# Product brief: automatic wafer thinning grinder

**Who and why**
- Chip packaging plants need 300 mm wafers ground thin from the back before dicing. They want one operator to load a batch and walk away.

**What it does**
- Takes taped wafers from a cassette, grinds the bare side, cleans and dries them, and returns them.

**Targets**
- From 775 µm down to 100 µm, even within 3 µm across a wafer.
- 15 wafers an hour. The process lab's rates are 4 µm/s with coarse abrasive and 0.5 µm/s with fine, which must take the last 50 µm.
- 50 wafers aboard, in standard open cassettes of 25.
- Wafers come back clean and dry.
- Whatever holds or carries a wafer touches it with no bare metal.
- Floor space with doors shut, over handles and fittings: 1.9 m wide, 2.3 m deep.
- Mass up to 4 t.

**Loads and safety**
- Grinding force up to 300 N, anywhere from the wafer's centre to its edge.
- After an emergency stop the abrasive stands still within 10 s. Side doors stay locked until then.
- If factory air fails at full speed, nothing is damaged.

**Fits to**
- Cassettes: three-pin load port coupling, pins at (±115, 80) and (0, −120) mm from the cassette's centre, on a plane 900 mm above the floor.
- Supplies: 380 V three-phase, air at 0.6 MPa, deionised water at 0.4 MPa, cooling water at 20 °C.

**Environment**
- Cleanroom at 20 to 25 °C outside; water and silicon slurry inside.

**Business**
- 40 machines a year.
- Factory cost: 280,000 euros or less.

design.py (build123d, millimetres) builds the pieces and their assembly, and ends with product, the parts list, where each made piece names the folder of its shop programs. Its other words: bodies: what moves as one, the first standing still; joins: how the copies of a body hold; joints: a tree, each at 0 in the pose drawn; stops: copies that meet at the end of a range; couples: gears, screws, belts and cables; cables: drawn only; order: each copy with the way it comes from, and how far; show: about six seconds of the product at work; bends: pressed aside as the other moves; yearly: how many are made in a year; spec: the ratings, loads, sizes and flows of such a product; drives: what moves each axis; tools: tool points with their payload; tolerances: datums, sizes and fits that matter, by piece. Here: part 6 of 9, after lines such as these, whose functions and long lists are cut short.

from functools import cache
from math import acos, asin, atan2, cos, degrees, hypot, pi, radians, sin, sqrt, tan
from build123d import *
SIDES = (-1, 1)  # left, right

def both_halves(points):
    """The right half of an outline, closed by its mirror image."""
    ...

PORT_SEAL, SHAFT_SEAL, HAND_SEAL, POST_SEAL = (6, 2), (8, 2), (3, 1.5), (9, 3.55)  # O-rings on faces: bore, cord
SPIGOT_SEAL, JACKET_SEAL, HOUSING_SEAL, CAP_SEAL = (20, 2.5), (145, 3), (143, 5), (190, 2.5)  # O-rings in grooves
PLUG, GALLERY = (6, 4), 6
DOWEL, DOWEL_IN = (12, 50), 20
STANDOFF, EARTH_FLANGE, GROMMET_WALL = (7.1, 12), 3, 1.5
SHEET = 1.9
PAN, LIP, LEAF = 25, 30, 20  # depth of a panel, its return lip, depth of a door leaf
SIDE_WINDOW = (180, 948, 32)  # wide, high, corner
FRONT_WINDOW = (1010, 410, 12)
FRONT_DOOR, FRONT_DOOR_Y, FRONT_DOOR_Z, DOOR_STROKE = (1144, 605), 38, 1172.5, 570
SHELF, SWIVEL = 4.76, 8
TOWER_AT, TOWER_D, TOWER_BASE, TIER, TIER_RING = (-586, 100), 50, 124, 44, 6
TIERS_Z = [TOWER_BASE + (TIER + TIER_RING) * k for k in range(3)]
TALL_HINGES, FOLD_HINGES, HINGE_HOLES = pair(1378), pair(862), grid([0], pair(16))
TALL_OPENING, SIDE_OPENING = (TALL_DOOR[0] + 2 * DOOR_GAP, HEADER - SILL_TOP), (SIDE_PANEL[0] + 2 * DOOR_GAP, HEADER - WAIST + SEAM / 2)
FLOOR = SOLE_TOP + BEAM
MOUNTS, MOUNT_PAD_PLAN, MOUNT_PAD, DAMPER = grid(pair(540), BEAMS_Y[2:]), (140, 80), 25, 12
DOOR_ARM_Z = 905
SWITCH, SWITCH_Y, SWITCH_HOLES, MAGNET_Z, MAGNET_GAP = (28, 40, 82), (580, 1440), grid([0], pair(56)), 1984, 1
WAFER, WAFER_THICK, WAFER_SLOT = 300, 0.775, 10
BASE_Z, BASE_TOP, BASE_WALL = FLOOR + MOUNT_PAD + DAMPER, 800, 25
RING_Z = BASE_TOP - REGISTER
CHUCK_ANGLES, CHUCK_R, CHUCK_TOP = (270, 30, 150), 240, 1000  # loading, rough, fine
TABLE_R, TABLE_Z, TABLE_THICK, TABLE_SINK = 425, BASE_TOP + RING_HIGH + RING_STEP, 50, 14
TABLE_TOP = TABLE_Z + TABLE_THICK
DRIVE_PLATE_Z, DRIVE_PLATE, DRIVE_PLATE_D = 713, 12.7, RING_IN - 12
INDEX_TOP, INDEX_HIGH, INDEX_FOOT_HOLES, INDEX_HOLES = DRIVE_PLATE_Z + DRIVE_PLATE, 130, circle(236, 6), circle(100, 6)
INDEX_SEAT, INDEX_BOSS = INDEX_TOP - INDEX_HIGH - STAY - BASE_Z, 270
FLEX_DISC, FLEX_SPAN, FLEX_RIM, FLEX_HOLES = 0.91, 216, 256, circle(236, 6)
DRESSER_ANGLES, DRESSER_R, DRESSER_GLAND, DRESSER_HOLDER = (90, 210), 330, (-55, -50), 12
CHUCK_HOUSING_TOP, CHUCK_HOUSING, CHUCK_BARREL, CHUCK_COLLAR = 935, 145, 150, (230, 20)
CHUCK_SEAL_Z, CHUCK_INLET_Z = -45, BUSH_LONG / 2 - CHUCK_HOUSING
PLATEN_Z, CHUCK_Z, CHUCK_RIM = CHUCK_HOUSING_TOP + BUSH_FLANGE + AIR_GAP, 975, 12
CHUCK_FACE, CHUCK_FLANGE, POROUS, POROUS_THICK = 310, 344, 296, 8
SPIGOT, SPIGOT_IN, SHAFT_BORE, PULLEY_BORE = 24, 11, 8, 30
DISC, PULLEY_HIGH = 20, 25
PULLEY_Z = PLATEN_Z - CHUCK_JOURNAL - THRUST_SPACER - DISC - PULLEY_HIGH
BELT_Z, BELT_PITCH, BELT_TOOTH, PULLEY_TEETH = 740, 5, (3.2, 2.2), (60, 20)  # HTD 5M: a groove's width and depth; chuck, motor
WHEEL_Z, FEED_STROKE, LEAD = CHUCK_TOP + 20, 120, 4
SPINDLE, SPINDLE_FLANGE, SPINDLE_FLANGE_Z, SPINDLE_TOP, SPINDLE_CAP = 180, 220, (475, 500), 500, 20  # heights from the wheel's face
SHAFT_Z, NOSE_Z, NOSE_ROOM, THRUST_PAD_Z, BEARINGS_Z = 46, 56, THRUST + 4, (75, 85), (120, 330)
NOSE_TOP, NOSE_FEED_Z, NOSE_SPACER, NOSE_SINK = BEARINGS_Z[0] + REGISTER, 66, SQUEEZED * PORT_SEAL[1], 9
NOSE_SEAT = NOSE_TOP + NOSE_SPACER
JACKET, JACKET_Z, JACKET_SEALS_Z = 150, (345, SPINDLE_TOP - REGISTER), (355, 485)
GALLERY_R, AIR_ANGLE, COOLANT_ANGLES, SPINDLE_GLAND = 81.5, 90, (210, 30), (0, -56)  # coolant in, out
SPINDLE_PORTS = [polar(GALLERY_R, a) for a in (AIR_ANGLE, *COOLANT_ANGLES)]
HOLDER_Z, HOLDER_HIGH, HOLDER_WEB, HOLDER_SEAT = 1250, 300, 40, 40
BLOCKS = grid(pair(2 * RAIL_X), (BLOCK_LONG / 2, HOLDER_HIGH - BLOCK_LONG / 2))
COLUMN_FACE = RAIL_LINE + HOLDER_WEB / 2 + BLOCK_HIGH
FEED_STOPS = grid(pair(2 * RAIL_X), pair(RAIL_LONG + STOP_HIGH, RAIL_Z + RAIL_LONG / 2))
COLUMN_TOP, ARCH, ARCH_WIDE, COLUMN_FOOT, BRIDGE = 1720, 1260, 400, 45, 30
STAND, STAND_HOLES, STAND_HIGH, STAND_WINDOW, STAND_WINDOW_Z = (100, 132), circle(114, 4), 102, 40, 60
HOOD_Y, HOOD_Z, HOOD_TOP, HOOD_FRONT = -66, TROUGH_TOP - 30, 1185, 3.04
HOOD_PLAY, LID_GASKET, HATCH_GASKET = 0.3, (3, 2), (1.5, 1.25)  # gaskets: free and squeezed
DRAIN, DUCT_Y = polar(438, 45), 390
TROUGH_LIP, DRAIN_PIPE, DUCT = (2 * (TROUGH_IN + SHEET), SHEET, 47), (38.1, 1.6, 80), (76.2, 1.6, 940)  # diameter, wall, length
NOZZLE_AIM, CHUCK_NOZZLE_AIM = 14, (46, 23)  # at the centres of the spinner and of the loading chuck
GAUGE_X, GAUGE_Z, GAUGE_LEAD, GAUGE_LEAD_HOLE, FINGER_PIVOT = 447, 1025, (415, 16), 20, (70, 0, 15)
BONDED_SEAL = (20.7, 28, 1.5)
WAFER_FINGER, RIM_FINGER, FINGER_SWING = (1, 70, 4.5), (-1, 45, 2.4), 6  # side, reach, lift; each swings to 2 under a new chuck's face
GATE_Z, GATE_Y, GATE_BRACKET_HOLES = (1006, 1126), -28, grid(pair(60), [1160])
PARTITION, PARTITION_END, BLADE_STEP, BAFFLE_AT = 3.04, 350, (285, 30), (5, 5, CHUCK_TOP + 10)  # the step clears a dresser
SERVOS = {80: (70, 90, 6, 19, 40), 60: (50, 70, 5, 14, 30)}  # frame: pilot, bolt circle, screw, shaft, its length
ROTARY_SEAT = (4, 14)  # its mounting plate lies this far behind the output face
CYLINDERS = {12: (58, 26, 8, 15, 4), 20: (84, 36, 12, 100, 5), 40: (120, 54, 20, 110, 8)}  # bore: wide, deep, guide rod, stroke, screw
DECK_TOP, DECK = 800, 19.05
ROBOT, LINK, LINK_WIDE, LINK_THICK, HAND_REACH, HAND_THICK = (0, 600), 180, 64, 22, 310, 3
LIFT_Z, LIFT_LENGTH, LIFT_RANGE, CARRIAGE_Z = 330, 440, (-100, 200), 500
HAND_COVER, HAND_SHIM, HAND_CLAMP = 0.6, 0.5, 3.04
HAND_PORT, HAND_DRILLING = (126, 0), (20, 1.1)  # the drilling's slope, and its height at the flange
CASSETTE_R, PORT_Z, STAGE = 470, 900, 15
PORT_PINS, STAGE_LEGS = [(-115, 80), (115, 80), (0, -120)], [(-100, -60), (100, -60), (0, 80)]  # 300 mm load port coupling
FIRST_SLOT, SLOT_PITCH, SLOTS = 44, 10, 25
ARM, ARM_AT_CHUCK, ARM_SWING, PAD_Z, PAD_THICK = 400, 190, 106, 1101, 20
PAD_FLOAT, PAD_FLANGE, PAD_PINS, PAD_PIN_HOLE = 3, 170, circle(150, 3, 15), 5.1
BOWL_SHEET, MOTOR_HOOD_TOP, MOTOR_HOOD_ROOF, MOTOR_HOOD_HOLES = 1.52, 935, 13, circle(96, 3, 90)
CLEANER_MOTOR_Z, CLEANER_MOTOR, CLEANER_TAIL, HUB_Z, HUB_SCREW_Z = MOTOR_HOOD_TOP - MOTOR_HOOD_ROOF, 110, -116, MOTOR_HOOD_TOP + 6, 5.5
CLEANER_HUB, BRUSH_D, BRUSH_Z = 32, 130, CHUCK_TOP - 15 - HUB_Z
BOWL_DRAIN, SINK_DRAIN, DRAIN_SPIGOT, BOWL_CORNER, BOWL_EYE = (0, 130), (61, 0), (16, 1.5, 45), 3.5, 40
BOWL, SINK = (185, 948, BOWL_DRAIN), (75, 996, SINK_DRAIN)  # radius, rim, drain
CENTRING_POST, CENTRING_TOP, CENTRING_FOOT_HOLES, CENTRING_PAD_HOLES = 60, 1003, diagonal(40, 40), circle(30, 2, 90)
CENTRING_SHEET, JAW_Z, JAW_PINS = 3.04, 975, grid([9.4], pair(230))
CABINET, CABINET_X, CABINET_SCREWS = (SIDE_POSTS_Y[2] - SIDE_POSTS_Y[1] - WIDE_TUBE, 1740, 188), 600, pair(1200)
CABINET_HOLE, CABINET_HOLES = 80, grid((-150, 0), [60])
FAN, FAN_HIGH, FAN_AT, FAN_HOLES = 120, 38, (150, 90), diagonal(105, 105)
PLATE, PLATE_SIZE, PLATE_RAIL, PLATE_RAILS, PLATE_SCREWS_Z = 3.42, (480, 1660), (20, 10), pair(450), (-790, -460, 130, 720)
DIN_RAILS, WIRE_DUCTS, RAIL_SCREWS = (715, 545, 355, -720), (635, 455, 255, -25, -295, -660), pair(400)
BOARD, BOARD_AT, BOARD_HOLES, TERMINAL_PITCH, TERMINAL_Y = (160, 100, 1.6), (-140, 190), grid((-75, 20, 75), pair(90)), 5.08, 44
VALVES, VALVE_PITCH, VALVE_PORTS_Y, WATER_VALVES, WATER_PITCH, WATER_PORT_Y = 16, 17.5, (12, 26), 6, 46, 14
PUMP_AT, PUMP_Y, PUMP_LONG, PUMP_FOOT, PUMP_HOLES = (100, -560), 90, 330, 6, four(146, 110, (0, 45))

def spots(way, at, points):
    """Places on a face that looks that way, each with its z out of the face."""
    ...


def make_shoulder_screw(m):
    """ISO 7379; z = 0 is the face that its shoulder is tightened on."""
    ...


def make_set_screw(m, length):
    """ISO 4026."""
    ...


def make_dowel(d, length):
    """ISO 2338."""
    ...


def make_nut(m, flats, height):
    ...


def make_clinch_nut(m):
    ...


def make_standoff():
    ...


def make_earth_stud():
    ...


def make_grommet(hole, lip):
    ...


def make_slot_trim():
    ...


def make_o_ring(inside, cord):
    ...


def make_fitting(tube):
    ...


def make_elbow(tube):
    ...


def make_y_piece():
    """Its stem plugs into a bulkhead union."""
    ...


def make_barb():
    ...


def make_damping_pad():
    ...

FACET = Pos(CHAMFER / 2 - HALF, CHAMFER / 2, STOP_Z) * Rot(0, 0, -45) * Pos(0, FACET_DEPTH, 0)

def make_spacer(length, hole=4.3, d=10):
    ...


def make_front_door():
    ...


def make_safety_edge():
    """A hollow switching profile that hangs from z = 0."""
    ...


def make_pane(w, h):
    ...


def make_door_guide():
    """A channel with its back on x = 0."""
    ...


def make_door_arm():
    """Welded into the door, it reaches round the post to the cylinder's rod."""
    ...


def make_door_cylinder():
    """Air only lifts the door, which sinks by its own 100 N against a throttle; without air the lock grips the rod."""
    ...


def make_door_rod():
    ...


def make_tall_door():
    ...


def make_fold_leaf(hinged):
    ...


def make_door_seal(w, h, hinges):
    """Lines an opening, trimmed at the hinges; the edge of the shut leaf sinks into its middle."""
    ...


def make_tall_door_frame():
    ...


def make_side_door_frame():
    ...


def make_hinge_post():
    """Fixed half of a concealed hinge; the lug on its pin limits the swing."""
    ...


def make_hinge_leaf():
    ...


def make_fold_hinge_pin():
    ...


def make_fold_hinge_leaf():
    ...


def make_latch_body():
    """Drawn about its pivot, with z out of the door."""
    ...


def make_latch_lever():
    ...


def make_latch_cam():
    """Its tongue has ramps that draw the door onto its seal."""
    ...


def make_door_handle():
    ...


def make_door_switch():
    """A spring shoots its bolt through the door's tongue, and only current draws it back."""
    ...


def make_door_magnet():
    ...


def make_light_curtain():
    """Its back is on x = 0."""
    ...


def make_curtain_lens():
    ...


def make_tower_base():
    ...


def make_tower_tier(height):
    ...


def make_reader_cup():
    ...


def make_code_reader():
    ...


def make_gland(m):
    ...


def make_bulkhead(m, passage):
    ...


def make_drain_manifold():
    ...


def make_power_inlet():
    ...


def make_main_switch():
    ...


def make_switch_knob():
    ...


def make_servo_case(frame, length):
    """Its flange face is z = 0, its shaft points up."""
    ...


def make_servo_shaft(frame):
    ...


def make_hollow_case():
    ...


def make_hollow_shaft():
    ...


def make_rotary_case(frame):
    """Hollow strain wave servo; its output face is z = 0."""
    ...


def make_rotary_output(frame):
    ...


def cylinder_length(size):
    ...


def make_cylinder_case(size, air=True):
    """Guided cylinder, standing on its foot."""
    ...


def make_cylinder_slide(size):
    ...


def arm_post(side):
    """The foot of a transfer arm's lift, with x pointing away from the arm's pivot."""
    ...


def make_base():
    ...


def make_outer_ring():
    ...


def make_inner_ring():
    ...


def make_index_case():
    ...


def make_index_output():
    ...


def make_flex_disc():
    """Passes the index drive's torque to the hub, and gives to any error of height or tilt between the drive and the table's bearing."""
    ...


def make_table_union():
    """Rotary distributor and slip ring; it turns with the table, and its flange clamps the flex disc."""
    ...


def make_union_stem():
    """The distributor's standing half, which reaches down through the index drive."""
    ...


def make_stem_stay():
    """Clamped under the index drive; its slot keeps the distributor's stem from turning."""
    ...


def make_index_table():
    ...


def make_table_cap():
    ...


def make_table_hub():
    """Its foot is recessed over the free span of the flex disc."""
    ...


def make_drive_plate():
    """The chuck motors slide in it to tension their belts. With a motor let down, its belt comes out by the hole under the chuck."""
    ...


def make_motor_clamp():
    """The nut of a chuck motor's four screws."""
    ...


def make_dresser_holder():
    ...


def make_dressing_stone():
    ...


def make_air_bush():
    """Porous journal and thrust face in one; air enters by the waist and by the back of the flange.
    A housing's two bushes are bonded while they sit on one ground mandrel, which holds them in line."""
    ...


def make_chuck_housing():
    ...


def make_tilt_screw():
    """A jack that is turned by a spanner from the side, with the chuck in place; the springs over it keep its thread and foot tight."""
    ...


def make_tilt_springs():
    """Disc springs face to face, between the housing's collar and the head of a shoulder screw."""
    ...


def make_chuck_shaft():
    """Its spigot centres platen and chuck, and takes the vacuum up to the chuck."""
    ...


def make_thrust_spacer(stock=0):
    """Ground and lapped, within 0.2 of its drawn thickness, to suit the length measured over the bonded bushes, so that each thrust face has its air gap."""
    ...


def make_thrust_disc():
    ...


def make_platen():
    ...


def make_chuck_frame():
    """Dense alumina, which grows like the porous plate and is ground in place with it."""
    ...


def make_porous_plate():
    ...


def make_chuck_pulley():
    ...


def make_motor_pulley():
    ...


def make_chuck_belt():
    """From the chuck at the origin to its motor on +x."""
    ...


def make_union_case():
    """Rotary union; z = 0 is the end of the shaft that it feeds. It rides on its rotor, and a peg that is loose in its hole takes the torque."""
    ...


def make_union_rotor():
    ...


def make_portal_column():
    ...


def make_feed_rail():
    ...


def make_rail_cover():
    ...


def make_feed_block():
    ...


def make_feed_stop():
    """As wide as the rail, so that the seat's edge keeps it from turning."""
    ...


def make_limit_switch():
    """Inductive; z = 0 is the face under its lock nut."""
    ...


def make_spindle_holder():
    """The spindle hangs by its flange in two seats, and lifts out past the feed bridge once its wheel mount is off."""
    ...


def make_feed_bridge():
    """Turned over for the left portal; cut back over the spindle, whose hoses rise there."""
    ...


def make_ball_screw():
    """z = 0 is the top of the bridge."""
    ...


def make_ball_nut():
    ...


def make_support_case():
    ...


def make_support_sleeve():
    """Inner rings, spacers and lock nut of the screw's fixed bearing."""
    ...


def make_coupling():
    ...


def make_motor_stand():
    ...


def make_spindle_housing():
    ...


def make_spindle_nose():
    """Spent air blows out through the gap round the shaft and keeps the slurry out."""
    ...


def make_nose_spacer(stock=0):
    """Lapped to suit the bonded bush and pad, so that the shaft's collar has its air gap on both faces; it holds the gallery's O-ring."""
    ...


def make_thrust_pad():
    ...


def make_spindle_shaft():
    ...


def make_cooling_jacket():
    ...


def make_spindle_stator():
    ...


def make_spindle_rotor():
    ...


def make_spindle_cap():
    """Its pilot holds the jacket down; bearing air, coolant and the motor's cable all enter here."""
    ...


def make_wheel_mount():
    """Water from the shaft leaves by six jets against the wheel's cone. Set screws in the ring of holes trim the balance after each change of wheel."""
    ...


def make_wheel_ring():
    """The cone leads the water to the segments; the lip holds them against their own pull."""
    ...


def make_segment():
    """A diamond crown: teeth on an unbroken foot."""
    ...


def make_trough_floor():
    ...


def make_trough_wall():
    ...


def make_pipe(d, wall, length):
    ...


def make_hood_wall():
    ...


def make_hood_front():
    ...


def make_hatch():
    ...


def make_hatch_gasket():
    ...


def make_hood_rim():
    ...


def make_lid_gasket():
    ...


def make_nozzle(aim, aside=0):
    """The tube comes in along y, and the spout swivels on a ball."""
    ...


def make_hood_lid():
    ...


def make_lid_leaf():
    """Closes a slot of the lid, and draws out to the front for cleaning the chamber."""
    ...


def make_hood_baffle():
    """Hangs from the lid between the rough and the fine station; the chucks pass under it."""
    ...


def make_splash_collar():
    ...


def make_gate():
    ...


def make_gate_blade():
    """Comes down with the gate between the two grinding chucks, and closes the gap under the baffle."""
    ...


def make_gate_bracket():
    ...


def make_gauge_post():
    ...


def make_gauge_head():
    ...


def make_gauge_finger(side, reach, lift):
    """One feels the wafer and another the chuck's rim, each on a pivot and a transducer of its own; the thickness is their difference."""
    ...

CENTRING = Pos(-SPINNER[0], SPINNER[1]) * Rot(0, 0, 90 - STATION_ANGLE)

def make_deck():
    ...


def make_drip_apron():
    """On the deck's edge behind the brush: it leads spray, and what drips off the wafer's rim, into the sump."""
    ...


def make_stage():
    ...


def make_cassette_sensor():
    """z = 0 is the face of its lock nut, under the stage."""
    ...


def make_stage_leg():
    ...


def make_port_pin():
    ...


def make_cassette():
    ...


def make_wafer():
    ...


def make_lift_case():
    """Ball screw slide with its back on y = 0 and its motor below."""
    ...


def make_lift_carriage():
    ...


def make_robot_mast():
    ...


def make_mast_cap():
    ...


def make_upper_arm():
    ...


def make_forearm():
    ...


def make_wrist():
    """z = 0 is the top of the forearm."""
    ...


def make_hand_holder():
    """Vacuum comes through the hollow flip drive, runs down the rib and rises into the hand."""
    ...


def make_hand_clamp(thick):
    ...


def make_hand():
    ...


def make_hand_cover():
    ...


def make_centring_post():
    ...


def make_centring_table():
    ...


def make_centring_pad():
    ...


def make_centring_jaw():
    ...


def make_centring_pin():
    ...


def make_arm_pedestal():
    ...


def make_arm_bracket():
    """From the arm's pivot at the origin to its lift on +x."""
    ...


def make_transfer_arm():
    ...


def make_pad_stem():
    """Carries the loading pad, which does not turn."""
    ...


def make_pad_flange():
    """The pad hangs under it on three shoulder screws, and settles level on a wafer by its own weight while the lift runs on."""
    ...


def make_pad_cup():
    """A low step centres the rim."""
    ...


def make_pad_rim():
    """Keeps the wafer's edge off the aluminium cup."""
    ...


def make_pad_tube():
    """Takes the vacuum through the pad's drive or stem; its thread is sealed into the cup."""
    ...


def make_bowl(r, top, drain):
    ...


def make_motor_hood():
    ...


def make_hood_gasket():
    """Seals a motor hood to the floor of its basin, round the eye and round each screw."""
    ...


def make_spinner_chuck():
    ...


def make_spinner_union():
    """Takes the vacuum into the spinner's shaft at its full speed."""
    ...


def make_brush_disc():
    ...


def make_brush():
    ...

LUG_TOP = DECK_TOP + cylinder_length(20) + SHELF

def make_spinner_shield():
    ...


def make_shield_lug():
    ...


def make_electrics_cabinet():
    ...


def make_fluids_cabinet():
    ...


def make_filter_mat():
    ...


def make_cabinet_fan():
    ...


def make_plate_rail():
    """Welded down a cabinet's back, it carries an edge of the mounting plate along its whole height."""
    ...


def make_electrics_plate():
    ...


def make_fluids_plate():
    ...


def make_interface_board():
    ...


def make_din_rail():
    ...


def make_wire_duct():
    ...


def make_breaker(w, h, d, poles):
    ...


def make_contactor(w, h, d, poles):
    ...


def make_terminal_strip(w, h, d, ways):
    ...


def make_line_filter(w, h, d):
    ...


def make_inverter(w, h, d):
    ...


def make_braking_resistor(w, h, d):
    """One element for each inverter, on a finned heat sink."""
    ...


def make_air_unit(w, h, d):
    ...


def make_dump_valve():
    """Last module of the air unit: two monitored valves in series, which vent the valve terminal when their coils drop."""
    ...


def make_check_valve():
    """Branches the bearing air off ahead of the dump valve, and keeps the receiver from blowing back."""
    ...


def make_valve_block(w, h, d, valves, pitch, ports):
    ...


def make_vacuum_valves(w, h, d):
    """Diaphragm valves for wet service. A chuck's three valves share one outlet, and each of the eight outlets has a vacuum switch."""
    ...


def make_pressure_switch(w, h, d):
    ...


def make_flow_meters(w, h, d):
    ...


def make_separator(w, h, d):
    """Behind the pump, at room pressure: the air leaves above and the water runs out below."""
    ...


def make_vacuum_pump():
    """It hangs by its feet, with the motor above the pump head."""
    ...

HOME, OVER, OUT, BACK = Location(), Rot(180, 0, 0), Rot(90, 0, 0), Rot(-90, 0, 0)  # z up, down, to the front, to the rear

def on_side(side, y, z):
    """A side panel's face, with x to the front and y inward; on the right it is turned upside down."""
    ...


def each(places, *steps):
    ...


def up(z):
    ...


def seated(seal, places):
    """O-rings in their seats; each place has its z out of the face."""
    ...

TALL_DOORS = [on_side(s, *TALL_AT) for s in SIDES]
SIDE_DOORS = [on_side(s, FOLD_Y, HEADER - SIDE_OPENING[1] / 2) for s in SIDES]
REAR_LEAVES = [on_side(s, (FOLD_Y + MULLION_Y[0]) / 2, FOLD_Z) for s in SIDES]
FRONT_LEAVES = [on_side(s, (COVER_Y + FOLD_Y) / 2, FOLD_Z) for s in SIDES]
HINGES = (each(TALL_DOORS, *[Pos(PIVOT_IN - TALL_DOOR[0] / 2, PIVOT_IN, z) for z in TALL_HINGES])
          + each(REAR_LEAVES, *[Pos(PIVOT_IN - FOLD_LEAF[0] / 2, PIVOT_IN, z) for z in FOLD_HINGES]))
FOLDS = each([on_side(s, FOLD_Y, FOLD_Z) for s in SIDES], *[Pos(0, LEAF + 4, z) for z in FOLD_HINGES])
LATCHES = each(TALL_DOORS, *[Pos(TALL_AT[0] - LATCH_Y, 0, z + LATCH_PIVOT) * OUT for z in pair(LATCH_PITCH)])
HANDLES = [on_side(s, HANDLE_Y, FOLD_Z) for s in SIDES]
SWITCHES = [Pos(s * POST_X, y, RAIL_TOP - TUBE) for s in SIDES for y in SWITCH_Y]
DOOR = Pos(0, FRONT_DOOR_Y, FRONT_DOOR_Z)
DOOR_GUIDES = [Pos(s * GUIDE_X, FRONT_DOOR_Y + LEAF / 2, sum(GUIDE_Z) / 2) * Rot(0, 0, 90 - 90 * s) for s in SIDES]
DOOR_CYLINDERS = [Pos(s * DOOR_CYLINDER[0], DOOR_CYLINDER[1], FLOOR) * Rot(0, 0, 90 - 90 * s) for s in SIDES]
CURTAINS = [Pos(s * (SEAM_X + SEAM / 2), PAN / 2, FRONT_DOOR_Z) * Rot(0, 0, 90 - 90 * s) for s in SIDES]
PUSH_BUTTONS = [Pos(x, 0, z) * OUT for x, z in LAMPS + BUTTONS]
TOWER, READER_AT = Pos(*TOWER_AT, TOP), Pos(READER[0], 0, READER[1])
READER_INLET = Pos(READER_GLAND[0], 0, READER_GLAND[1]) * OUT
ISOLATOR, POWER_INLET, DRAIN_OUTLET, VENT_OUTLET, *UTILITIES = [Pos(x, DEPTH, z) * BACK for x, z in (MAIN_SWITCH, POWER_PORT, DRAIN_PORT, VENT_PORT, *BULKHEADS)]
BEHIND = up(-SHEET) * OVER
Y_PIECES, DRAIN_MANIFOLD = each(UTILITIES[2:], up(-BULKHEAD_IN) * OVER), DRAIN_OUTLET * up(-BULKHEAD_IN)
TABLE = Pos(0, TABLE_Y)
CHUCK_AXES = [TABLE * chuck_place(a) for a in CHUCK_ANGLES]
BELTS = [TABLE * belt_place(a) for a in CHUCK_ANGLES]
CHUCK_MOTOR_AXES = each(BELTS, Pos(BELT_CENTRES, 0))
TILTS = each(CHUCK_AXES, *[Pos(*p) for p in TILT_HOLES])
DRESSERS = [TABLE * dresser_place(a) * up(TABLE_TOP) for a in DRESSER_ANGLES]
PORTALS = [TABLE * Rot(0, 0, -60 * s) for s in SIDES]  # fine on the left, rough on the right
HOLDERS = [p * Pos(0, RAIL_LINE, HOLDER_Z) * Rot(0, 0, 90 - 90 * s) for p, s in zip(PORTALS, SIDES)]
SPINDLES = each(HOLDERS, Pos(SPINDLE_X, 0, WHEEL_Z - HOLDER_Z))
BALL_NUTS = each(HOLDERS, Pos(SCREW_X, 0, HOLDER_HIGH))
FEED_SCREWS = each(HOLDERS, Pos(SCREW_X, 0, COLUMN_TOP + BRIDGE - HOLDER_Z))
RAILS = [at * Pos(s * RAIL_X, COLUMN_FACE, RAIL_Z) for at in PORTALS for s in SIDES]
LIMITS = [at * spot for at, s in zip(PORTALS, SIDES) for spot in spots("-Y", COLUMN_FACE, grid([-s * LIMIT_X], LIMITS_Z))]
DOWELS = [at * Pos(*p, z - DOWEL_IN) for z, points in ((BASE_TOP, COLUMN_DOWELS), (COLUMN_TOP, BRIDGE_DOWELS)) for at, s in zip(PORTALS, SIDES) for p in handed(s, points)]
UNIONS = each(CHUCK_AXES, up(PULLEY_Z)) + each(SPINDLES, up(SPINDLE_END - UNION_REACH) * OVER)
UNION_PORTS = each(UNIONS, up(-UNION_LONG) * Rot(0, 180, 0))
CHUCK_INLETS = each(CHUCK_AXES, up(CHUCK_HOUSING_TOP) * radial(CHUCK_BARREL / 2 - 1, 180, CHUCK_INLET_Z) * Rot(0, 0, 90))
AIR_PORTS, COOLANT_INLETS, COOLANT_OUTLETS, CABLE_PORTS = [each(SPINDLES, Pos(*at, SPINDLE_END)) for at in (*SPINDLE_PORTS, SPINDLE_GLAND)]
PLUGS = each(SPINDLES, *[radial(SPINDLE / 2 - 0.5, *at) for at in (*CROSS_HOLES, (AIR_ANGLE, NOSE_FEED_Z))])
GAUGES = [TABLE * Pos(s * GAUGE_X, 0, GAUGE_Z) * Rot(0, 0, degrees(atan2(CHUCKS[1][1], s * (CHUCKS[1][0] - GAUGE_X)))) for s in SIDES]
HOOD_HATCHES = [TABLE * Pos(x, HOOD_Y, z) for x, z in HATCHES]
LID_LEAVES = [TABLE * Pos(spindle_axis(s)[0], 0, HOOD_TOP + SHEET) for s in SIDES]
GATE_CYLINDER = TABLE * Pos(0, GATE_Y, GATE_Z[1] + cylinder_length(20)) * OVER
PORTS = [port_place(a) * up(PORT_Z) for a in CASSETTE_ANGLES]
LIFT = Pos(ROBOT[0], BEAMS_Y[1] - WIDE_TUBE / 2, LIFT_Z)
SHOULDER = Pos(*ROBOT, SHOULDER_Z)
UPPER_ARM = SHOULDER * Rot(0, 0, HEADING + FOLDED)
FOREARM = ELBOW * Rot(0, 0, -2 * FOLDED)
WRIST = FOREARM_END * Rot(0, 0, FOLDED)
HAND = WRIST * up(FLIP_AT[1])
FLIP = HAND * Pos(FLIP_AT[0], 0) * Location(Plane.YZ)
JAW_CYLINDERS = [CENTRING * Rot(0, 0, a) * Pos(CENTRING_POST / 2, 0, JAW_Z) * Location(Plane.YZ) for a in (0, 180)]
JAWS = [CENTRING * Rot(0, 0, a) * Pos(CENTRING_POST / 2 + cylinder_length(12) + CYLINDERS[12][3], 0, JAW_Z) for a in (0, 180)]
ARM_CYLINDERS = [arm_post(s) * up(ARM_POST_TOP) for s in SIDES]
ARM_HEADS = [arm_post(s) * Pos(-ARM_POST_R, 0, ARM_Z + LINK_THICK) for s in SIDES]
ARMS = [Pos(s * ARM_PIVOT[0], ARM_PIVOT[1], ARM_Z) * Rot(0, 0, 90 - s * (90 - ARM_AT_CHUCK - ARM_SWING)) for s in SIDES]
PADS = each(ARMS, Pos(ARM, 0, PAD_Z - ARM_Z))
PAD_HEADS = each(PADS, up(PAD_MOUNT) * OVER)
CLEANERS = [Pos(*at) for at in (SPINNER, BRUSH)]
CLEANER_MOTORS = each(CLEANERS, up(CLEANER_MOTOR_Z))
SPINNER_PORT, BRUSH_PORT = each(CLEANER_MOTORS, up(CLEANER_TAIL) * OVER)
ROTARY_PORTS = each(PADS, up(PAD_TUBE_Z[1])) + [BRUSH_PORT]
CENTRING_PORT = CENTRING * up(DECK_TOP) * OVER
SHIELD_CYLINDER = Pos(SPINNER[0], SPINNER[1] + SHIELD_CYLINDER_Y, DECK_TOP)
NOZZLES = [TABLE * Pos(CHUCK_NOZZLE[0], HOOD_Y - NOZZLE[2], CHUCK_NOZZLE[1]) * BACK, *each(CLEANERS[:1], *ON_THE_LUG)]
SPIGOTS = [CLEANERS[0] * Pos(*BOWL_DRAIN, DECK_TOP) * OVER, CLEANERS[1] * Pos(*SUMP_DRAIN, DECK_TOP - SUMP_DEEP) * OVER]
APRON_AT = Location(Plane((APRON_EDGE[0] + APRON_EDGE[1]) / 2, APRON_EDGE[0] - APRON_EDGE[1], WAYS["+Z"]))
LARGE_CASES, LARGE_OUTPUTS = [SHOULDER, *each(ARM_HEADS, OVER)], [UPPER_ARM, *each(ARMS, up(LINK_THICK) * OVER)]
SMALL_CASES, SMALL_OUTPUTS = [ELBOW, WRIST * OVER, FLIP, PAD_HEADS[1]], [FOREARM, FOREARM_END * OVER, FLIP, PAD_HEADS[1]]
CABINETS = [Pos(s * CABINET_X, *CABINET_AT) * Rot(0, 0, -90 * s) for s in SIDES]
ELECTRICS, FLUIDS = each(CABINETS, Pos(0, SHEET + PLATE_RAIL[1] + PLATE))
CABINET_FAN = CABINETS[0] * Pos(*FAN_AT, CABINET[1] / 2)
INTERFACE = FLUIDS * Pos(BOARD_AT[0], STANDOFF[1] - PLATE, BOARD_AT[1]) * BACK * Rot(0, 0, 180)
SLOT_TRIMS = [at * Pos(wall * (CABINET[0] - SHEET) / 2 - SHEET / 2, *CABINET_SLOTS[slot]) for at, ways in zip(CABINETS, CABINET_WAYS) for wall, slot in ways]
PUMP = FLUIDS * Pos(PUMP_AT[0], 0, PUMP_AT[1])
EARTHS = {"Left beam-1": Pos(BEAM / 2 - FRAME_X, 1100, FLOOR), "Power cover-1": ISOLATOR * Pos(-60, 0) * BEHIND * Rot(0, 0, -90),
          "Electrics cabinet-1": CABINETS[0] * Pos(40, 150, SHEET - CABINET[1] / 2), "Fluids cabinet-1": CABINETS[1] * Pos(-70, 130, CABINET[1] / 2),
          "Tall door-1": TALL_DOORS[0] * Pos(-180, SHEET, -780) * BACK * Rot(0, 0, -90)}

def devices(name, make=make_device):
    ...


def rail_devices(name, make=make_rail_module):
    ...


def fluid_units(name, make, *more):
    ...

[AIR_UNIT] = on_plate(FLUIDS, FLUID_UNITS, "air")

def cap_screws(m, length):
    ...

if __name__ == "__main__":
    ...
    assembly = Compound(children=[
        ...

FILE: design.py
        TOWER * make_tower_base(),  # Tower base-1
        TOWER * up(TIERS_Z[0]) * make_tower_tier(TIER),  # Green lamp-1
        TOWER * up(TIERS_Z[1]) * make_tower_tier(TIER),  # Amber lamp-1
        TOWER * up(TIERS_Z[2]) * make_tower_tier(TIER),  # Red lamp-1
        *[TOWER * up(z + TIER) * make_tower_tier(TIER_RING) for z in TIERS_Z[:2]],  # Tower ring
        TOWER * up(TIERS_Z[2] + TIER) * make_tower_tier(2 * TIER_RING),  # Tower cap-1
        READER_AT * make_reader_cup(),  # Reader cup-1
        READER_AT * make_code_reader(),  # Code reader-1
        READER_INLET * make_gland(12),  # Reader gland-1
        READER_INLET * BEHIND * make_nut(12, 17, 5),  # Gland nut-1
        *[at * make_light_curtain() for at in CURTAINS],  # Light curtain
        *[at * make_curtain_lens() for at in CURTAINS],  # Curtain lens
        ISOLATOR * make_main_switch(),  # Main switch-1
        ISOLATOR * make_switch_knob(),  # Main switch knob-1
        POWER_INLET * make_power_inlet(),  # Power inlet-1
        *[at * make_earth_stud() for at in EARTHS.values()],  # Earth stud
        *[at * up(EARTH_FLANGE) * make_nut(6, 10, 5.2) for at in EARTHS.values()],  # Earth nut
        DRAIN_OUTLET * make_bulkhead(40, 32),  # Drain bulkhead-1
        VENT_OUTLET * make_bulkhead(40, 25),  # Vent bulkhead-1
        DRAIN_MANIFOLD * make_drain_manifold(),  # Drain manifold-1
        *[at * make_bulkhead(22, 12) for at in UTILITIES],  # Bulkhead
        *[at * make_y_piece() for at in Y_PIECES],  # Y piece
        *[at * BEHIND * make_nut(22, 27, 6) for at in (*PUSH_BUTTONS, FACET * OUT, TOWER, *UTILITIES)],  # Panel nut
        *[at * BEHIND * make_nut(40, 46, 6) for at in (POWER_INLET, DRAIN_OUTLET, VENT_OUTLET)],  # Large panel nut

        DOOR * make_front_door(),  # Front door-1
        DOOR * Pos(0, LEAF / 2, -FRONT_DOOR[1] / 2) * make_safety_edge(),  # Safety edge-1
        DOOR * make_pane(*FRONT_WINDOW[:2]),  # Front window-1
        *[up(DOOR_ARM_Z) * Rot(0, 90 - 90 * s, 0) * make_door_arm() for s in SIDES],  # Door arm
        *[at * make_door_guide() for at in DOOR_GUIDES],  # Door guide
        *[at * make_door_cylinder() for at in DOOR_CYLINDERS],  # Door cylinder
        *[at * make_door_rod() for at in DOOR_CYLINDERS],  # Door rod
        *[at * make_tall_door() for at in TALL_DOORS],  # Tall door
        *[at * make_fold_leaf(True) for at in REAR_LEAVES],  # Rear door
        *[at * make_fold_leaf(False) for at in FRONT_LEAVES],  # Folding door
        *[at * make_pane(*SIDE_WINDOW[:2]) for at in REAR_LEAVES + FRONT_LEAVES],  # Side window
        *[at * make_door_seal(*TALL_OPENING, TALL_HINGES) for at in TALL_DOORS],  # Tall door seal
        *[at * make_door_seal(*SIDE_OPENING, FOLD_HINGES) for at in SIDE_DOORS],  # Side door seal
        *[at * Pos(0, PAN) * make_tall_door_frame() for at in TALL_DOORS],  # Tall door frame
        *[at * Pos(0, PAN) * make_side_door_frame() for at in SIDE_DOORS],  # Side door frame
        *[at * make_hinge_post() for at in HINGES],  # Hinge post
        *[at * make_hinge_leaf() for at in HINGES],  # Hinge knuckle
        *[at * make_fold_hinge_pin() for at in FOLDS],  # Fold hinge pin
        *[at * make_fold_hinge_leaf() for at in FOLDS],  # Fold hinge knuckle
        *[at * make_latch_body() for at in LATCHES],  # Latch body
        *[at * make_latch_lever() for at in LATCHES],  # Latch lever
        *[at * make_latch_cam() for at in LATCHES],  # Latch cam
        *[at * make_door_handle() for at in HANDLES],  # Door handle
        *[at * make_door_switch() for at in SWITCHES],  # Door switch
        *[on_side(s, y, MAGNET_Z) * make_door_magnet() for s in SIDES for y in SWITCH_Y],  # Door magnet

        *[Pos(*at, FLOOR + MOUNT_PAD) * make_damping_pad() for at in MOUNTS],  # Damping pad
        TABLE * up(BASE_Z) * make_base(),  # Base-1
        *[at * make_dowel(*DOWEL) for at in DOWELS],  # Dowel
        TABLE * up(RING_Z) * make_outer_ring(),  # Table bearing outer-1
        TABLE * up(RING_Z) * make_inner_ring(),  # Table bearing inner-1
        TABLE * up(INDEX_TOP) * make_index_case(),  # Index drive-1
        TABLE * up(INDEX_TOP) * make_index_output(),  # Index output-1
        TABLE * up(TABLE_Z) * make_index_table(),  # Index table-1
        TABLE * up(TABLE_TOP) * make_table_cap(),  # Table cap-1
        *seated(CAP_SEAL, [TABLE * up(TABLE_TOP)]),  # Cap O-ring
        TABLE * up(BASE_Z + INDEX_SEAT) * make_stem_stay(),  # Stem stay-1
        TABLE * up(INDEX_TOP) * make_flex_disc(),  # Flex disc-1
        TABLE * up(INDEX_TOP + FLEX_DISC) * make_table_union(),  # Table union-1
        TABLE * up(INDEX_TOP + FLEX_DISC) * make_union_stem(),  # Union stem-1
        TABLE * up(INDEX_TOP + FLEX_DISC) * make_table_hub(),  # Table hub-1
        TABLE * up(DRIVE_PLATE_Z) * make_drive_plate(),  # Drive plate-1
        *[at * make_cylinder_case(12) for at in DRESSERS + JAW_CYLINDERS],  # Small cylinder
        *[at * make_cylinder_slide(12) for at in DRESSERS + each(JAW_CYLINDERS, up(CYLINDERS[12][3]))],  # Small cylinder slide
        *[at * up(cylinder_length(12)) * make_dresser_holder() for at in DRESSERS],  # Dresser holder
        *[at * up(cylinder_length(12) + DRESSER_HOLDER) * make_dressing_stone() for at in DRESSERS],  # Dressing stone
        *[at * Pos(*DRESSER_GLAND) * make_gland(16) for at in DRESSERS],  # Table gland
        *[at * up(CHUCK_HOUSING_TOP) * make_chuck_housing() for at in CHUCK_AXES],  # Chuck housing
        *[at * up(CHUCK_HOUSING_TOP + CHUCK_SEAL_Z) * make_o_ring(*HOUSING_SEAL) for at in CHUCK_AXES],  # Housing O-ring
        *[at * make_air_bush() for at in each(CHUCK_AXES, up(CHUCK_HOUSING_TOP), up(CHUCK_HOUSING_TOP - CHUCK_HOUSING) * OVER) + each(SPINDLES, up(BEARINGS_Z[1]), up(BEARINGS_Z[0]) * OVER)],  # Air bush
        *[at * up(TABLE_TOP) * make_tilt_screw() for at in TILTS],  # Tilt screw
        *[at * up(CHUCK_HOUSING_TOP) * make_tilt_springs() for at in TILTS],  # Tilt springs
        *[at * up(TABLE_TOP) * make_shoulder_screw(8) for at in TILTS],  # Tilt shoulder screw
        *[at * up(PLATEN_Z) * make_chuck_shaft() for at in CHUCK_AXES],  # Chuck shaft
        *[at * up(CHUCK_Z + SPIGOT_IN / 2) * make_o_ring(*SPIGOT_SEAL) for at in CHUCK_AXES],  # Spigot O-ring
        *[at * up(PULLEY_Z + PULLEY_HIGH) * make_thrust_disc() for at in CHUCK_AXES],  # Thrust disc
        *[at * up(PULLEY_Z + PULLEY_HIGH + DISC) * make_thrust_spacer() for at in CHUCK_AXES],  # Thrust spacer
        *[at * up(PLATEN_Z) * make_platen() for at in CHUCK_AXES],  # Platen
        *[at * up(CHUCK_Z) * make_chuck_frame() for at in CHUCK_AXES],  # Chuck frame
        *[at * make_porous_plate() for at in each(CHUCK_AXES, up(CHUCK_TOP - POROUS_THICK)) + PADS],  # Porous plate
        *[at * up(PULLEY_Z) * make_chuck_pulley() for at in CHUCK_AXES],  # Chuck pulley
        *[at * up(BELT_Z) * make_motor_pulley() for at in CHUCK_MOTOR_AXES],  # Motor pulley
        *[at * up(BELT_Z) * make_chuck_belt() for at in BELTS],  # Chuck belt
        *[at * up(DRIVE_PLATE_Z + DRIVE_PLATE) * make_motor_clamp() for at in CHUCK_MOTOR_AXES],  # Motor clamp
        *[at * up(DRIVE_PLATE_Z) * make_servo_case(80, 125) for at in CHUCK_MOTOR_AXES],  # Chuck motor
        *[at * up(DRIVE_PLATE_Z) * make_servo_shaft(80) for at in CHUCK_MOTOR_AXES],  # Chuck motor shaft
        *[at * Rot(0, 90, 0) * make_set_screw(5, 10) for at in each(CHUCK_MOTOR_AXES, Pos(18.5, 0, BELT_Z - 6)) + each(CLEANERS, Pos(CLEANER_HUB / 2, 0, HUB_Z + HUB_SCREW_Z))],  # Set screw
        *[at * make_union_case() for at in UNIONS],  # Rotary union
        *[at * make_union_rotor() for at in UNIONS],  # Union rotor
        *[at * make_elbow(6) for at in CHUCK_INLETS + UNION_PORTS[:3]],  # Elbow fitting

        *[at * up(BASE_TOP) * make_portal_column() for at in PORTALS],  # Portal column
        *[at * make_feed_rail() for at in RAILS],  # Feed rail
        *[at * make_rail_cover() for at in RAILS],  # Rail cover
        *[at * Pos(x, COLUMN_FACE, HOLDER_Z + z) * Rot(0, 180 * (x < 0), 0) * make_feed_block() for at in PORTALS for x, z in BLOCKS],  # Feed block
        *[at * Pos(x, COLUMN_FACE, z) * make_feed_stop() for at in PORTALS for x, z in FEED_STOPS],  # Feed stop
        *[at * make_limit_switch() for at in LIMITS],  # Feed sensor
        *[at * make_spindle_holder() for at in HOLDERS],  # Spindle holder
        *[at * up(COLUMN_TOP + BRIDGE / 2) * Rot(0, 90 - 90 * s, 0) * make_feed_bridge() for at, s in zip(PORTALS, SIDES)],  # Feed bridge
        *[at * make_ball_screw() for at in FEED_SCREWS],  # Ball screw
        *[at * make_ball_nut() for at in BALL_NUTS],  # Ball nut
        *[at * make_support_case() for at in FEED_SCREWS],  # Screw support
        *[at * make_support_sleeve() for at in FEED_SCREWS],  # Support sleeve
        *[at * make_coupling() for at in FEED_SCREWS],  # Coupling
        *[at * make_motor_stand() for at in FEED_SCREWS],  # Motor stand
        *[at * up(STAND_HIGH) * OVER * make_servo_case(80, 160) for at in FEED_SCREWS],  # Feed motor
        *[at * up(STAND_HIGH) * OVER * make_servo_shaft(80) for at in FEED_SCREWS],  # Feed motor shaft
        *[at * make_spindle_housing() for at in SPINDLES],  # Spindle housing
        *[at * make_spindle_nose() for at in SPINDLES],  # Spindle nose
        *[at * up(NOSE_TOP) * make_nose_spacer() for at in SPINDLES],  # Nose spacer
        *[at * make_set_screw(*PLUG) for at in PLUGS],  # Gallery plug
        *[at * make_thrust_pad() for at in SPINDLES],  # Thrust pad
        *[at * make_spindle_shaft() for at in SPINDLES],  # Spindle shaft
        *[at * Rot(0, 0, COOLANT_ANGLES[1]) * make_cooling_jacket() for at in SPINDLES],  # Cooling jacket
        *[at * up(z) * make_o_ring(*JACKET_SEAL) for at in SPINDLES for z in JACKET_SEALS_Z],  # Jacket O-ring
        *[at * make_spindle_stator() for at in SPINDLES],  # Spindle stator
        *[at * make_spindle_rotor() for at in SPINDLES],  # Spindle rotor
        *[at * up(SPINDLE_TOP) * make_spindle_cap() for at in SPINDLES],  # Spindle cap
        *seated(PORT_SEAL, each(SPINDLES, Pos(*SPINDLE_PORTS[0], NOSE_SEAT), *[Pos(*at, SPINDLE_TOP) * OVER for at in SPINDLE_PORTS])),  # Port O-ring
        *[at * make_fitting(6) for at in (*AIR_PORTS, CENTRING_PORT)],  # Air fitting
        *[at * make_fitting(8) for ports in zip(COOLANT_INLETS, COOLANT_OUTLETS, UNION_PORTS[3:]) for at in ports],  # Water fitting
        *[at * make_gland(25) for at in CABLE_PORTS],  # Spindle gland
        *[at * make_wheel_mount() for at in SPINDLES],  # Wheel mount
        *seated(SHAFT_SEAL, each(SPINDLES, up(SHAFT_Z))),  # Mount O-ring
        *[at * make_wheel_ring() for at in SPINDLES],  # Wheel ring
        SPINDLES[0] * make_segment(),  # Fine segment-1
        SPINDLES[1] * make_segment(),  # Rough segment-1

        TABLE * up(BASE_TOP) * make_trough_floor(),  # Trough floor-1
        TABLE * up(BASE_TOP + SHEET) * make_pipe(*TROUGH_LIP),  # Trough inner wall-1
        TABLE * up(BASE_TOP + SHEET) * make_trough_wall(),  # Trough outer wall-1
        TABLE * Pos(*DRAIN, BASE_TOP) * OVER * make_pipe(*DRAIN_PIPE),  # Drain pipe-1
        TABLE * up(HOOD_Z) * make_hood_wall(),  # Hood wall-1
        TABLE * Pos(0, HOOD_Y) * make_hood_front(),  # Hood front-1
        TABLE * up(HOOD_TOP - LID_GASKET[1] - SHELF) * make_hood_rim(),  # Hood rim-1
        TABLE * up(HOOD_TOP - LID_GASKET[1]) * make_lid_gasket(),  # Lid gasket-1
        TABLE * up(HOOD_TOP) * make_hood_lid(),  # Hood lid-1
        *[at * make_lid_leaf() for at in LID_LEAVES],  # Lid leaf
        TABLE * Pos(BAFFLE_AT[0], 0) * make_hood_baffle(),  # Hood baffle-1
        *[TABLE * Pos(*at, HOOD_TOP) * make_grommet(GAUGE_LEAD_HOLE, 1.5) for at in both_halves([GAUGE_LEAD])],  # Lid grommet
        TABLE * Pos(0, DUCT_Y, HOOD_TOP + SHEET) * make_pipe(*DUCT),  # Exhaust duct-1
        *[at * Pos(0, -HATCH_GASKET[1]) * make_hatch() for at in HOOD_HATCHES],  # Hatch
        *[at * make_hatch_gasket() for at in HOOD_HATCHES],  # Hatch gasket
        NOZZLES[0] * make_nozzle(*CHUCK_NOZZLE_AIM),  # Chuck nozzle-1
        *[at * make_nozzle(NOZZLE_AIM) for at in NOZZLES[1:]],  # Rinse nozzle
        *[at * up(HOOD_TOP + 2 * SHEET - WHEEL_Z) * make_splash_collar() for at in SPINDLES],  # Splash collar
        TABLE * up(GATE_Z[1]) * make_gate(),  # Gate-1
        TABLE * up(GATE_Z[1]) * make_gate_blade(),  # Gate blade-1
        TABLE * make_gate_bracket(),  # Gate bracket-1
        *[TABLE * at * make_nut(5, 8, 4.7) for at in spots("+Y", HOOD_Y + HOOD_FRONT, GATE_BRACKET_HOLES)],  # Bracket nut
        *[at * make_cylinder_case(20) for at in (GATE_CYLINDER, SHIELD_CYLINDER)],  # Lift cylinder
        *[at * make_cylinder_slide(20) for at in (GATE_CYLINDER, SHIELD_CYLINDER)],  # Lift cylinder slide
        *[at * up(BASE_TOP + SHEET - GAUGE_Z) * make_spacer(BONDED_SEAL[2], *BONDED_SEAL[:2]) for at in GAUGES],  # Bonded seal
        *[at * up(BASE_TOP + SHEET + BONDED_SEAL[2] - GAUGE_Z) * make_gauge_post() for at in GAUGES],  # Gauge post
        *[at * make_gauge_head() for at in GAUGES],  # Gauge head
        *[at * Pos(*FINGER_PIVOT) * make_gauge_finger(*WAFER_FINGER) for at in GAUGES],  # Gauge fingers
        *[at * Pos(*FINGER_PIVOT) * make_gauge_finger(*RIM_FINGER) for at in GAUGES],  # Rim finger

        up(DECK_TOP) * make_deck(),  # Deck-1
        *[at * make_stage() for at in PORTS],  # Cassette stage
        *[at * up(-STAGE) * make_cassette_sensor() for at in PORTS],  # Cassette sensor
        *[at * Pos(*p, DECK_TOP - PORT_Z) * make_stage_leg() for at in PORTS for p in STAGE_LEGS],  # Stage leg
        *[at * Pos(*p) * make_port_pin() for at in PORTS for p in PORT_PINS],  # Port pin
        *[at * make_cassette() for at in PORTS],  # Cassette
        *[at * make_wafer() for at in each(CHUCK_AXES, up(CHUCK_TOP)) + each(PORTS, up(FIRST_SLOT + SLOT_PITCH * WAFER_SLOT))],  # Wafer
        LIFT * make_lift_case(),  # Robot lift-1
        LIFT * up(CARRIAGE_Z - LIFT_Z) * make_lift_carriage(),  # Robot carriage-1
        Pos(*ROBOT, CARRIAGE_Z) * make_robot_mast(),  # Robot mast-1
        SHOULDER * make_mast_cap(),  # Mast cap-1
        *[at * make_rotary_case(75) for at in LARGE_CASES],  # Large servo
        *[at * make_rotary_output(75) for at in LARGE_OUTPUTS],  # Large servo output
        *[at * make_rotary_case(60) for at in SMALL_CASES],  # Small servo
        *[at * make_rotary_output(60) for at in SMALL_OUTPUTS],  # Small servo output
        UPPER_ARM * make_upper_arm(),  # Upper arm-1
        FOREARM * make_forearm(),  # Forearm-1
        WRIST * make_wrist(),  # Wrist-1
        HAND * make_hand_holder(),  # Hand holder-1
        FLIP * OVER * make_barb(),  # Hose barb-1

        *seated(HAND_SEAL, [HAND * Pos(*HAND_PORT, -HAND_THICK / 2)]),  # Hand O-ring
        HAND * up(HAND_THICK / 2 + HAND_SHIM) * make_hand_clamp(HAND_CLAMP),  # Hand clamp-1
        HAND * up(HAND_THICK / 2) * make_hand_clamp(HAND_SHIM),  # Hand shim-1
        HAND * make_hand(),  # Hand-1
        HAND * up(-HAND_THICK / 2) * make_hand_cover(),  # Hand cover-1
        CENTRING * up(DECK_TOP) * make_centring_post(),  # Centring post-1
        CENTRING * up(CENTRING_TOP) * make_centring_table(),  # Centring table-1
        CENTRING * up(CENTRING_TOP + CENTRING_SHEET / 2) * make_o_ring(*POST_SEAL),  # Post O-ring-1
        CENTRING * up(CENTRING_TOP + CENTRING_SHEET) * make_centring_pad(),  # Centring pad-1
        *[at * make_centring_jaw() for at in JAWS],  # Centring jaw
        *[at * Pos(*p, 12) * make_centring_pin() for at in JAWS for p in JAW_PINS],  # Centring pin
        *[arm_post(s) * up(BASE_TOP) * make_arm_pedestal() for s in SIDES],  # Arm pedestal
        *[at * make_cylinder_case(40, air=False) for at in ARM_CYLINDERS],  # Arm cylinder
        *[at * up(CYLINDERS[40][3]) * make_cylinder_slide(40) for at in ARM_CYLINDERS],  # Arm cylinder slide
        *[at * up(ROTARY_SEAT[0]) * make_arm_bracket() for at in ARM_HEADS],  # Arm bracket
        *[at * make_transfer_arm() for at in ARMS],  # Transfer arm
        PAD_HEADS[0] * make_pad_stem(),  # Pad stem-1
        *[at * make_pad_flange() for at in PADS],  # Pad flange
        *[at * Pos(*p, PAD_THICK) * make_shoulder_screw(4) for at in PADS for p in PAD_PINS],  # Pad shoulder screw
        *[at * make_pad_cup() for at in PADS],  # Pad cup
        *[at * make_pad_rim() for at in PADS],  # Pad rim
        *[at * make_pad_tube() for at in PADS],  # Pad tube
        *[at * make_fitting(4) for at in ROTARY_PORTS],  # Rotary fitting
        SPINNER_PORT * make_spinner_union(),  # Spinner union-1
        CLEANERS[0] * up(DECK_TOP) * make_bowl(*BOWL),  # Spinner bowl-1
        CLEANERS[1] * up(DECK_TOP) * make_bowl(*SINK),  # Brush sink-1
        *[at * make_pipe(*DRAIN_SPIGOT) for at in SPIGOTS],  # Drain spigot
        APRON_AT * make_drip_apron(),  # Drip apron-1
        *[at * up(DECK_TOP + BOWL_SHEET) * make_hood_gasket() for at in CLEANERS],  # Hood gasket
        *[at * up(DECK_TOP + BOWL_SHEET + HATCH_GASKET[1]) * make_motor_hood() for at in CLEANERS],  # Motor hood
        *[at * make_hollow_case() for at in CLEANER_MOTORS],  # Cleaner motor
        *[at * make_hollow_shaft() for at in CLEANER_MOTORS],  # Cleaner motor shaft
        *seated(PORT_SEAL, each(CLEANER_MOTORS, up(SERVOS[60][4]) * OVER)),  # Port O-ring
        CLEANERS[0] * up(HUB_Z) * make_spinner_chuck(),  # Spinner chuck-1
        CLEANERS[1] * up(HUB_Z) * make_brush_disc(),  # Brush disc-1
        CLEANERS[1] * up(HUB_Z) * make_brush(),  # Brush-1
        CLEANERS[0] * make_spinner_shield(),  # Spinner shield-1
        CLEANERS[0] * up(LUG_TOP - SHELF) * make_shield_lug(),  # Shield lug-1

        CABINETS[0] * make_electrics_cabinet(),  # Electrics cabinet-1
        CABINETS[1] * make_fluids_cabinet(),  # Fluids cabinet-1
        CABINETS[0] * Pos(*FAN_AT, SHEET - CABINET[1] / 2) * make_filter_mat(),  # Filter mat-1
        CABINET_FAN * make_cabinet_fan(),  # Cabinet fan-1
        *[CABINET_FAN * at * make_clinch_nut(4) for at in spots("-Z", -SHEET, FAN_HOLES)],  # Clinch nut
        *[at * make_slot_trim() for at in SLOT_TRIMS],  # Slot trim
        *[at * Pos(*p, CABINET[1] / 2 - SHEET) * make_grommet(CABINET_HOLE, 5) for at in CABINETS for p in CABINET_HOLES],  # Hole trim
        *[at * Pos(x, SHEET + PLATE_RAIL[1] / 2) * make_plate_rail() for at in CABINETS for x in PLATE_RAILS],  # Plate rail
        ELECTRICS * make_electrics_plate(),  # Electrics plate-1
        FLUIDS * make_fluids_plate(),  # Fluids plate-1
        *[INTERFACE * Pos(*at, -STANDOFF[1]) * make_standoff() for at in BOARD_HOLES],  # Standoff
        *[PUMP * at * make_clinch_nut(6) for at in spots("-Y", -PLATE, PUMP_HOLES)],  # Pump nut
        INTERFACE * make_interface_board(),  # Interface board-1
        *[ELECTRICS * up(z) * make_din_rail() for z in DIN_RAILS],  # DIN rail
        *[ELECTRICS * up(z) * make_wire_duct() for z in WIRE_DUCTS],  # Wire duct
        *devices("servo"),  # Servo drive
        *devices("small servo"),  # Small servo drive
        *devices("multi"),  # Multi-axis drive
        *devices("inverter", make_inverter),  # Spindle inverter
        *devices("resistor", make_braking_resistor),  # Braking resistor
        *devices("filter", make_line_filter),  # Line filter
        *rail_devices("breaker", make_breaker),  # Circuit breaker
        *rail_devices("small breaker", make_breaker),  # Small breaker
        *rail_devices("pump breaker", make_breaker),  # Pump breaker
        *rail_devices("branch breaker", make_breaker),  # Branch breaker
        *rail_devices("contactor", make_contactor),  # Contactor
        *rail_devices("safety"),  # Safety relay
        *rail_devices("standstill"),  # Standstill monitor
        *rail_devices("supply"),  # Power supply
        *rail_devices("controller"),  # Controller
        *rail_devices("amplifier"),  # Gauge amplifier
        *rail_devices("terminals", make_terminal_strip),  # Terminal strip
        *fluid_units("air", make_air_unit),  # Air unit
        AIR_UNIT * make_dump_valve(),  # Dump valve-1
        AIR_UNIT * make_check_valve(),  # Check valve-1
        *fluid_units("pressure", make_pressure_switch),  # Pressure switch
        *fluid_units("valves", make_valve_block, VALVES, VALVE_PITCH, VALVE_PORTS_Y),  # Valve terminal
        *fluid_units("water", make_valve_block, WATER_VALVES, WATER_PITCH, [WATER_PORT_Y]),  # Water valves
        *fluid_units("vacuum", make_vacuum_valves),  # Vacuum valves
        *fluid_units("flow", make_flow_meters),  # Flow meter
        *fluid_units("separator", make_separator),  # Separator
        PUMP * make_vacuum_pump(),  # Vacuum pump-1

        *cap_screws(4, 6),  # Screw M4x6
        *cap_screws(4, 8),  # Screw M4x8
        *cap_screws(4, 10),  # Screw M4x10
        *cap_screws(4, 12),  # Screw M4x12
        *cap_screws(4, 16),  # Screw M4x16
        *cap_screws(4, 20),  # Screw M4x20
        *cap_screws(4, 30),  # Screw M4x30
        *cap_screws(4, 45),  # Screw M4x45
        *cap_screws(5, 8),  # Screw M5x8
        *cap_screws(5, 14),  # Screw M5x14
        *cap_screws(5, 16),  # Screw M5x16
        *cap_screws(5, 20),  # Screw M5x20
        *cap_screws(6, 10),  # Screw M6x10
        *cap_screws(6, 12),  # Screw M6x12
        *cap_screws(6, 16),  # Screw M6x16
        *cap_screws(6, 20),  # Screw M6x20
        *cap_screws(6, 30),  # Screw M6x30
        *cap_screws(6, 60),  # Screw M6x60
        *cap_screws(6, 70),  # Screw M6x70
        *cap_screws(8, 12),  # Screw M8x12
        *cap_screws(8, 16),  # Screw M8x16
        *cap_screws(8, 20),  # Screw M8x20
        *cap_screws(8, 25),  # Screw M8x25
        *cap_screws(8, 30),  # Screw M8x30
        *cap_screws(8, 40),  # Screw M8x40
        *cap_screws(8, 50),  # Screw M8x50
        *cap_screws(8, 110),  # Screw M8x110
        *cap_screws(8, 120),  # Screw M8x120
        *cap_screws(10, 30),  # Screw M10x30
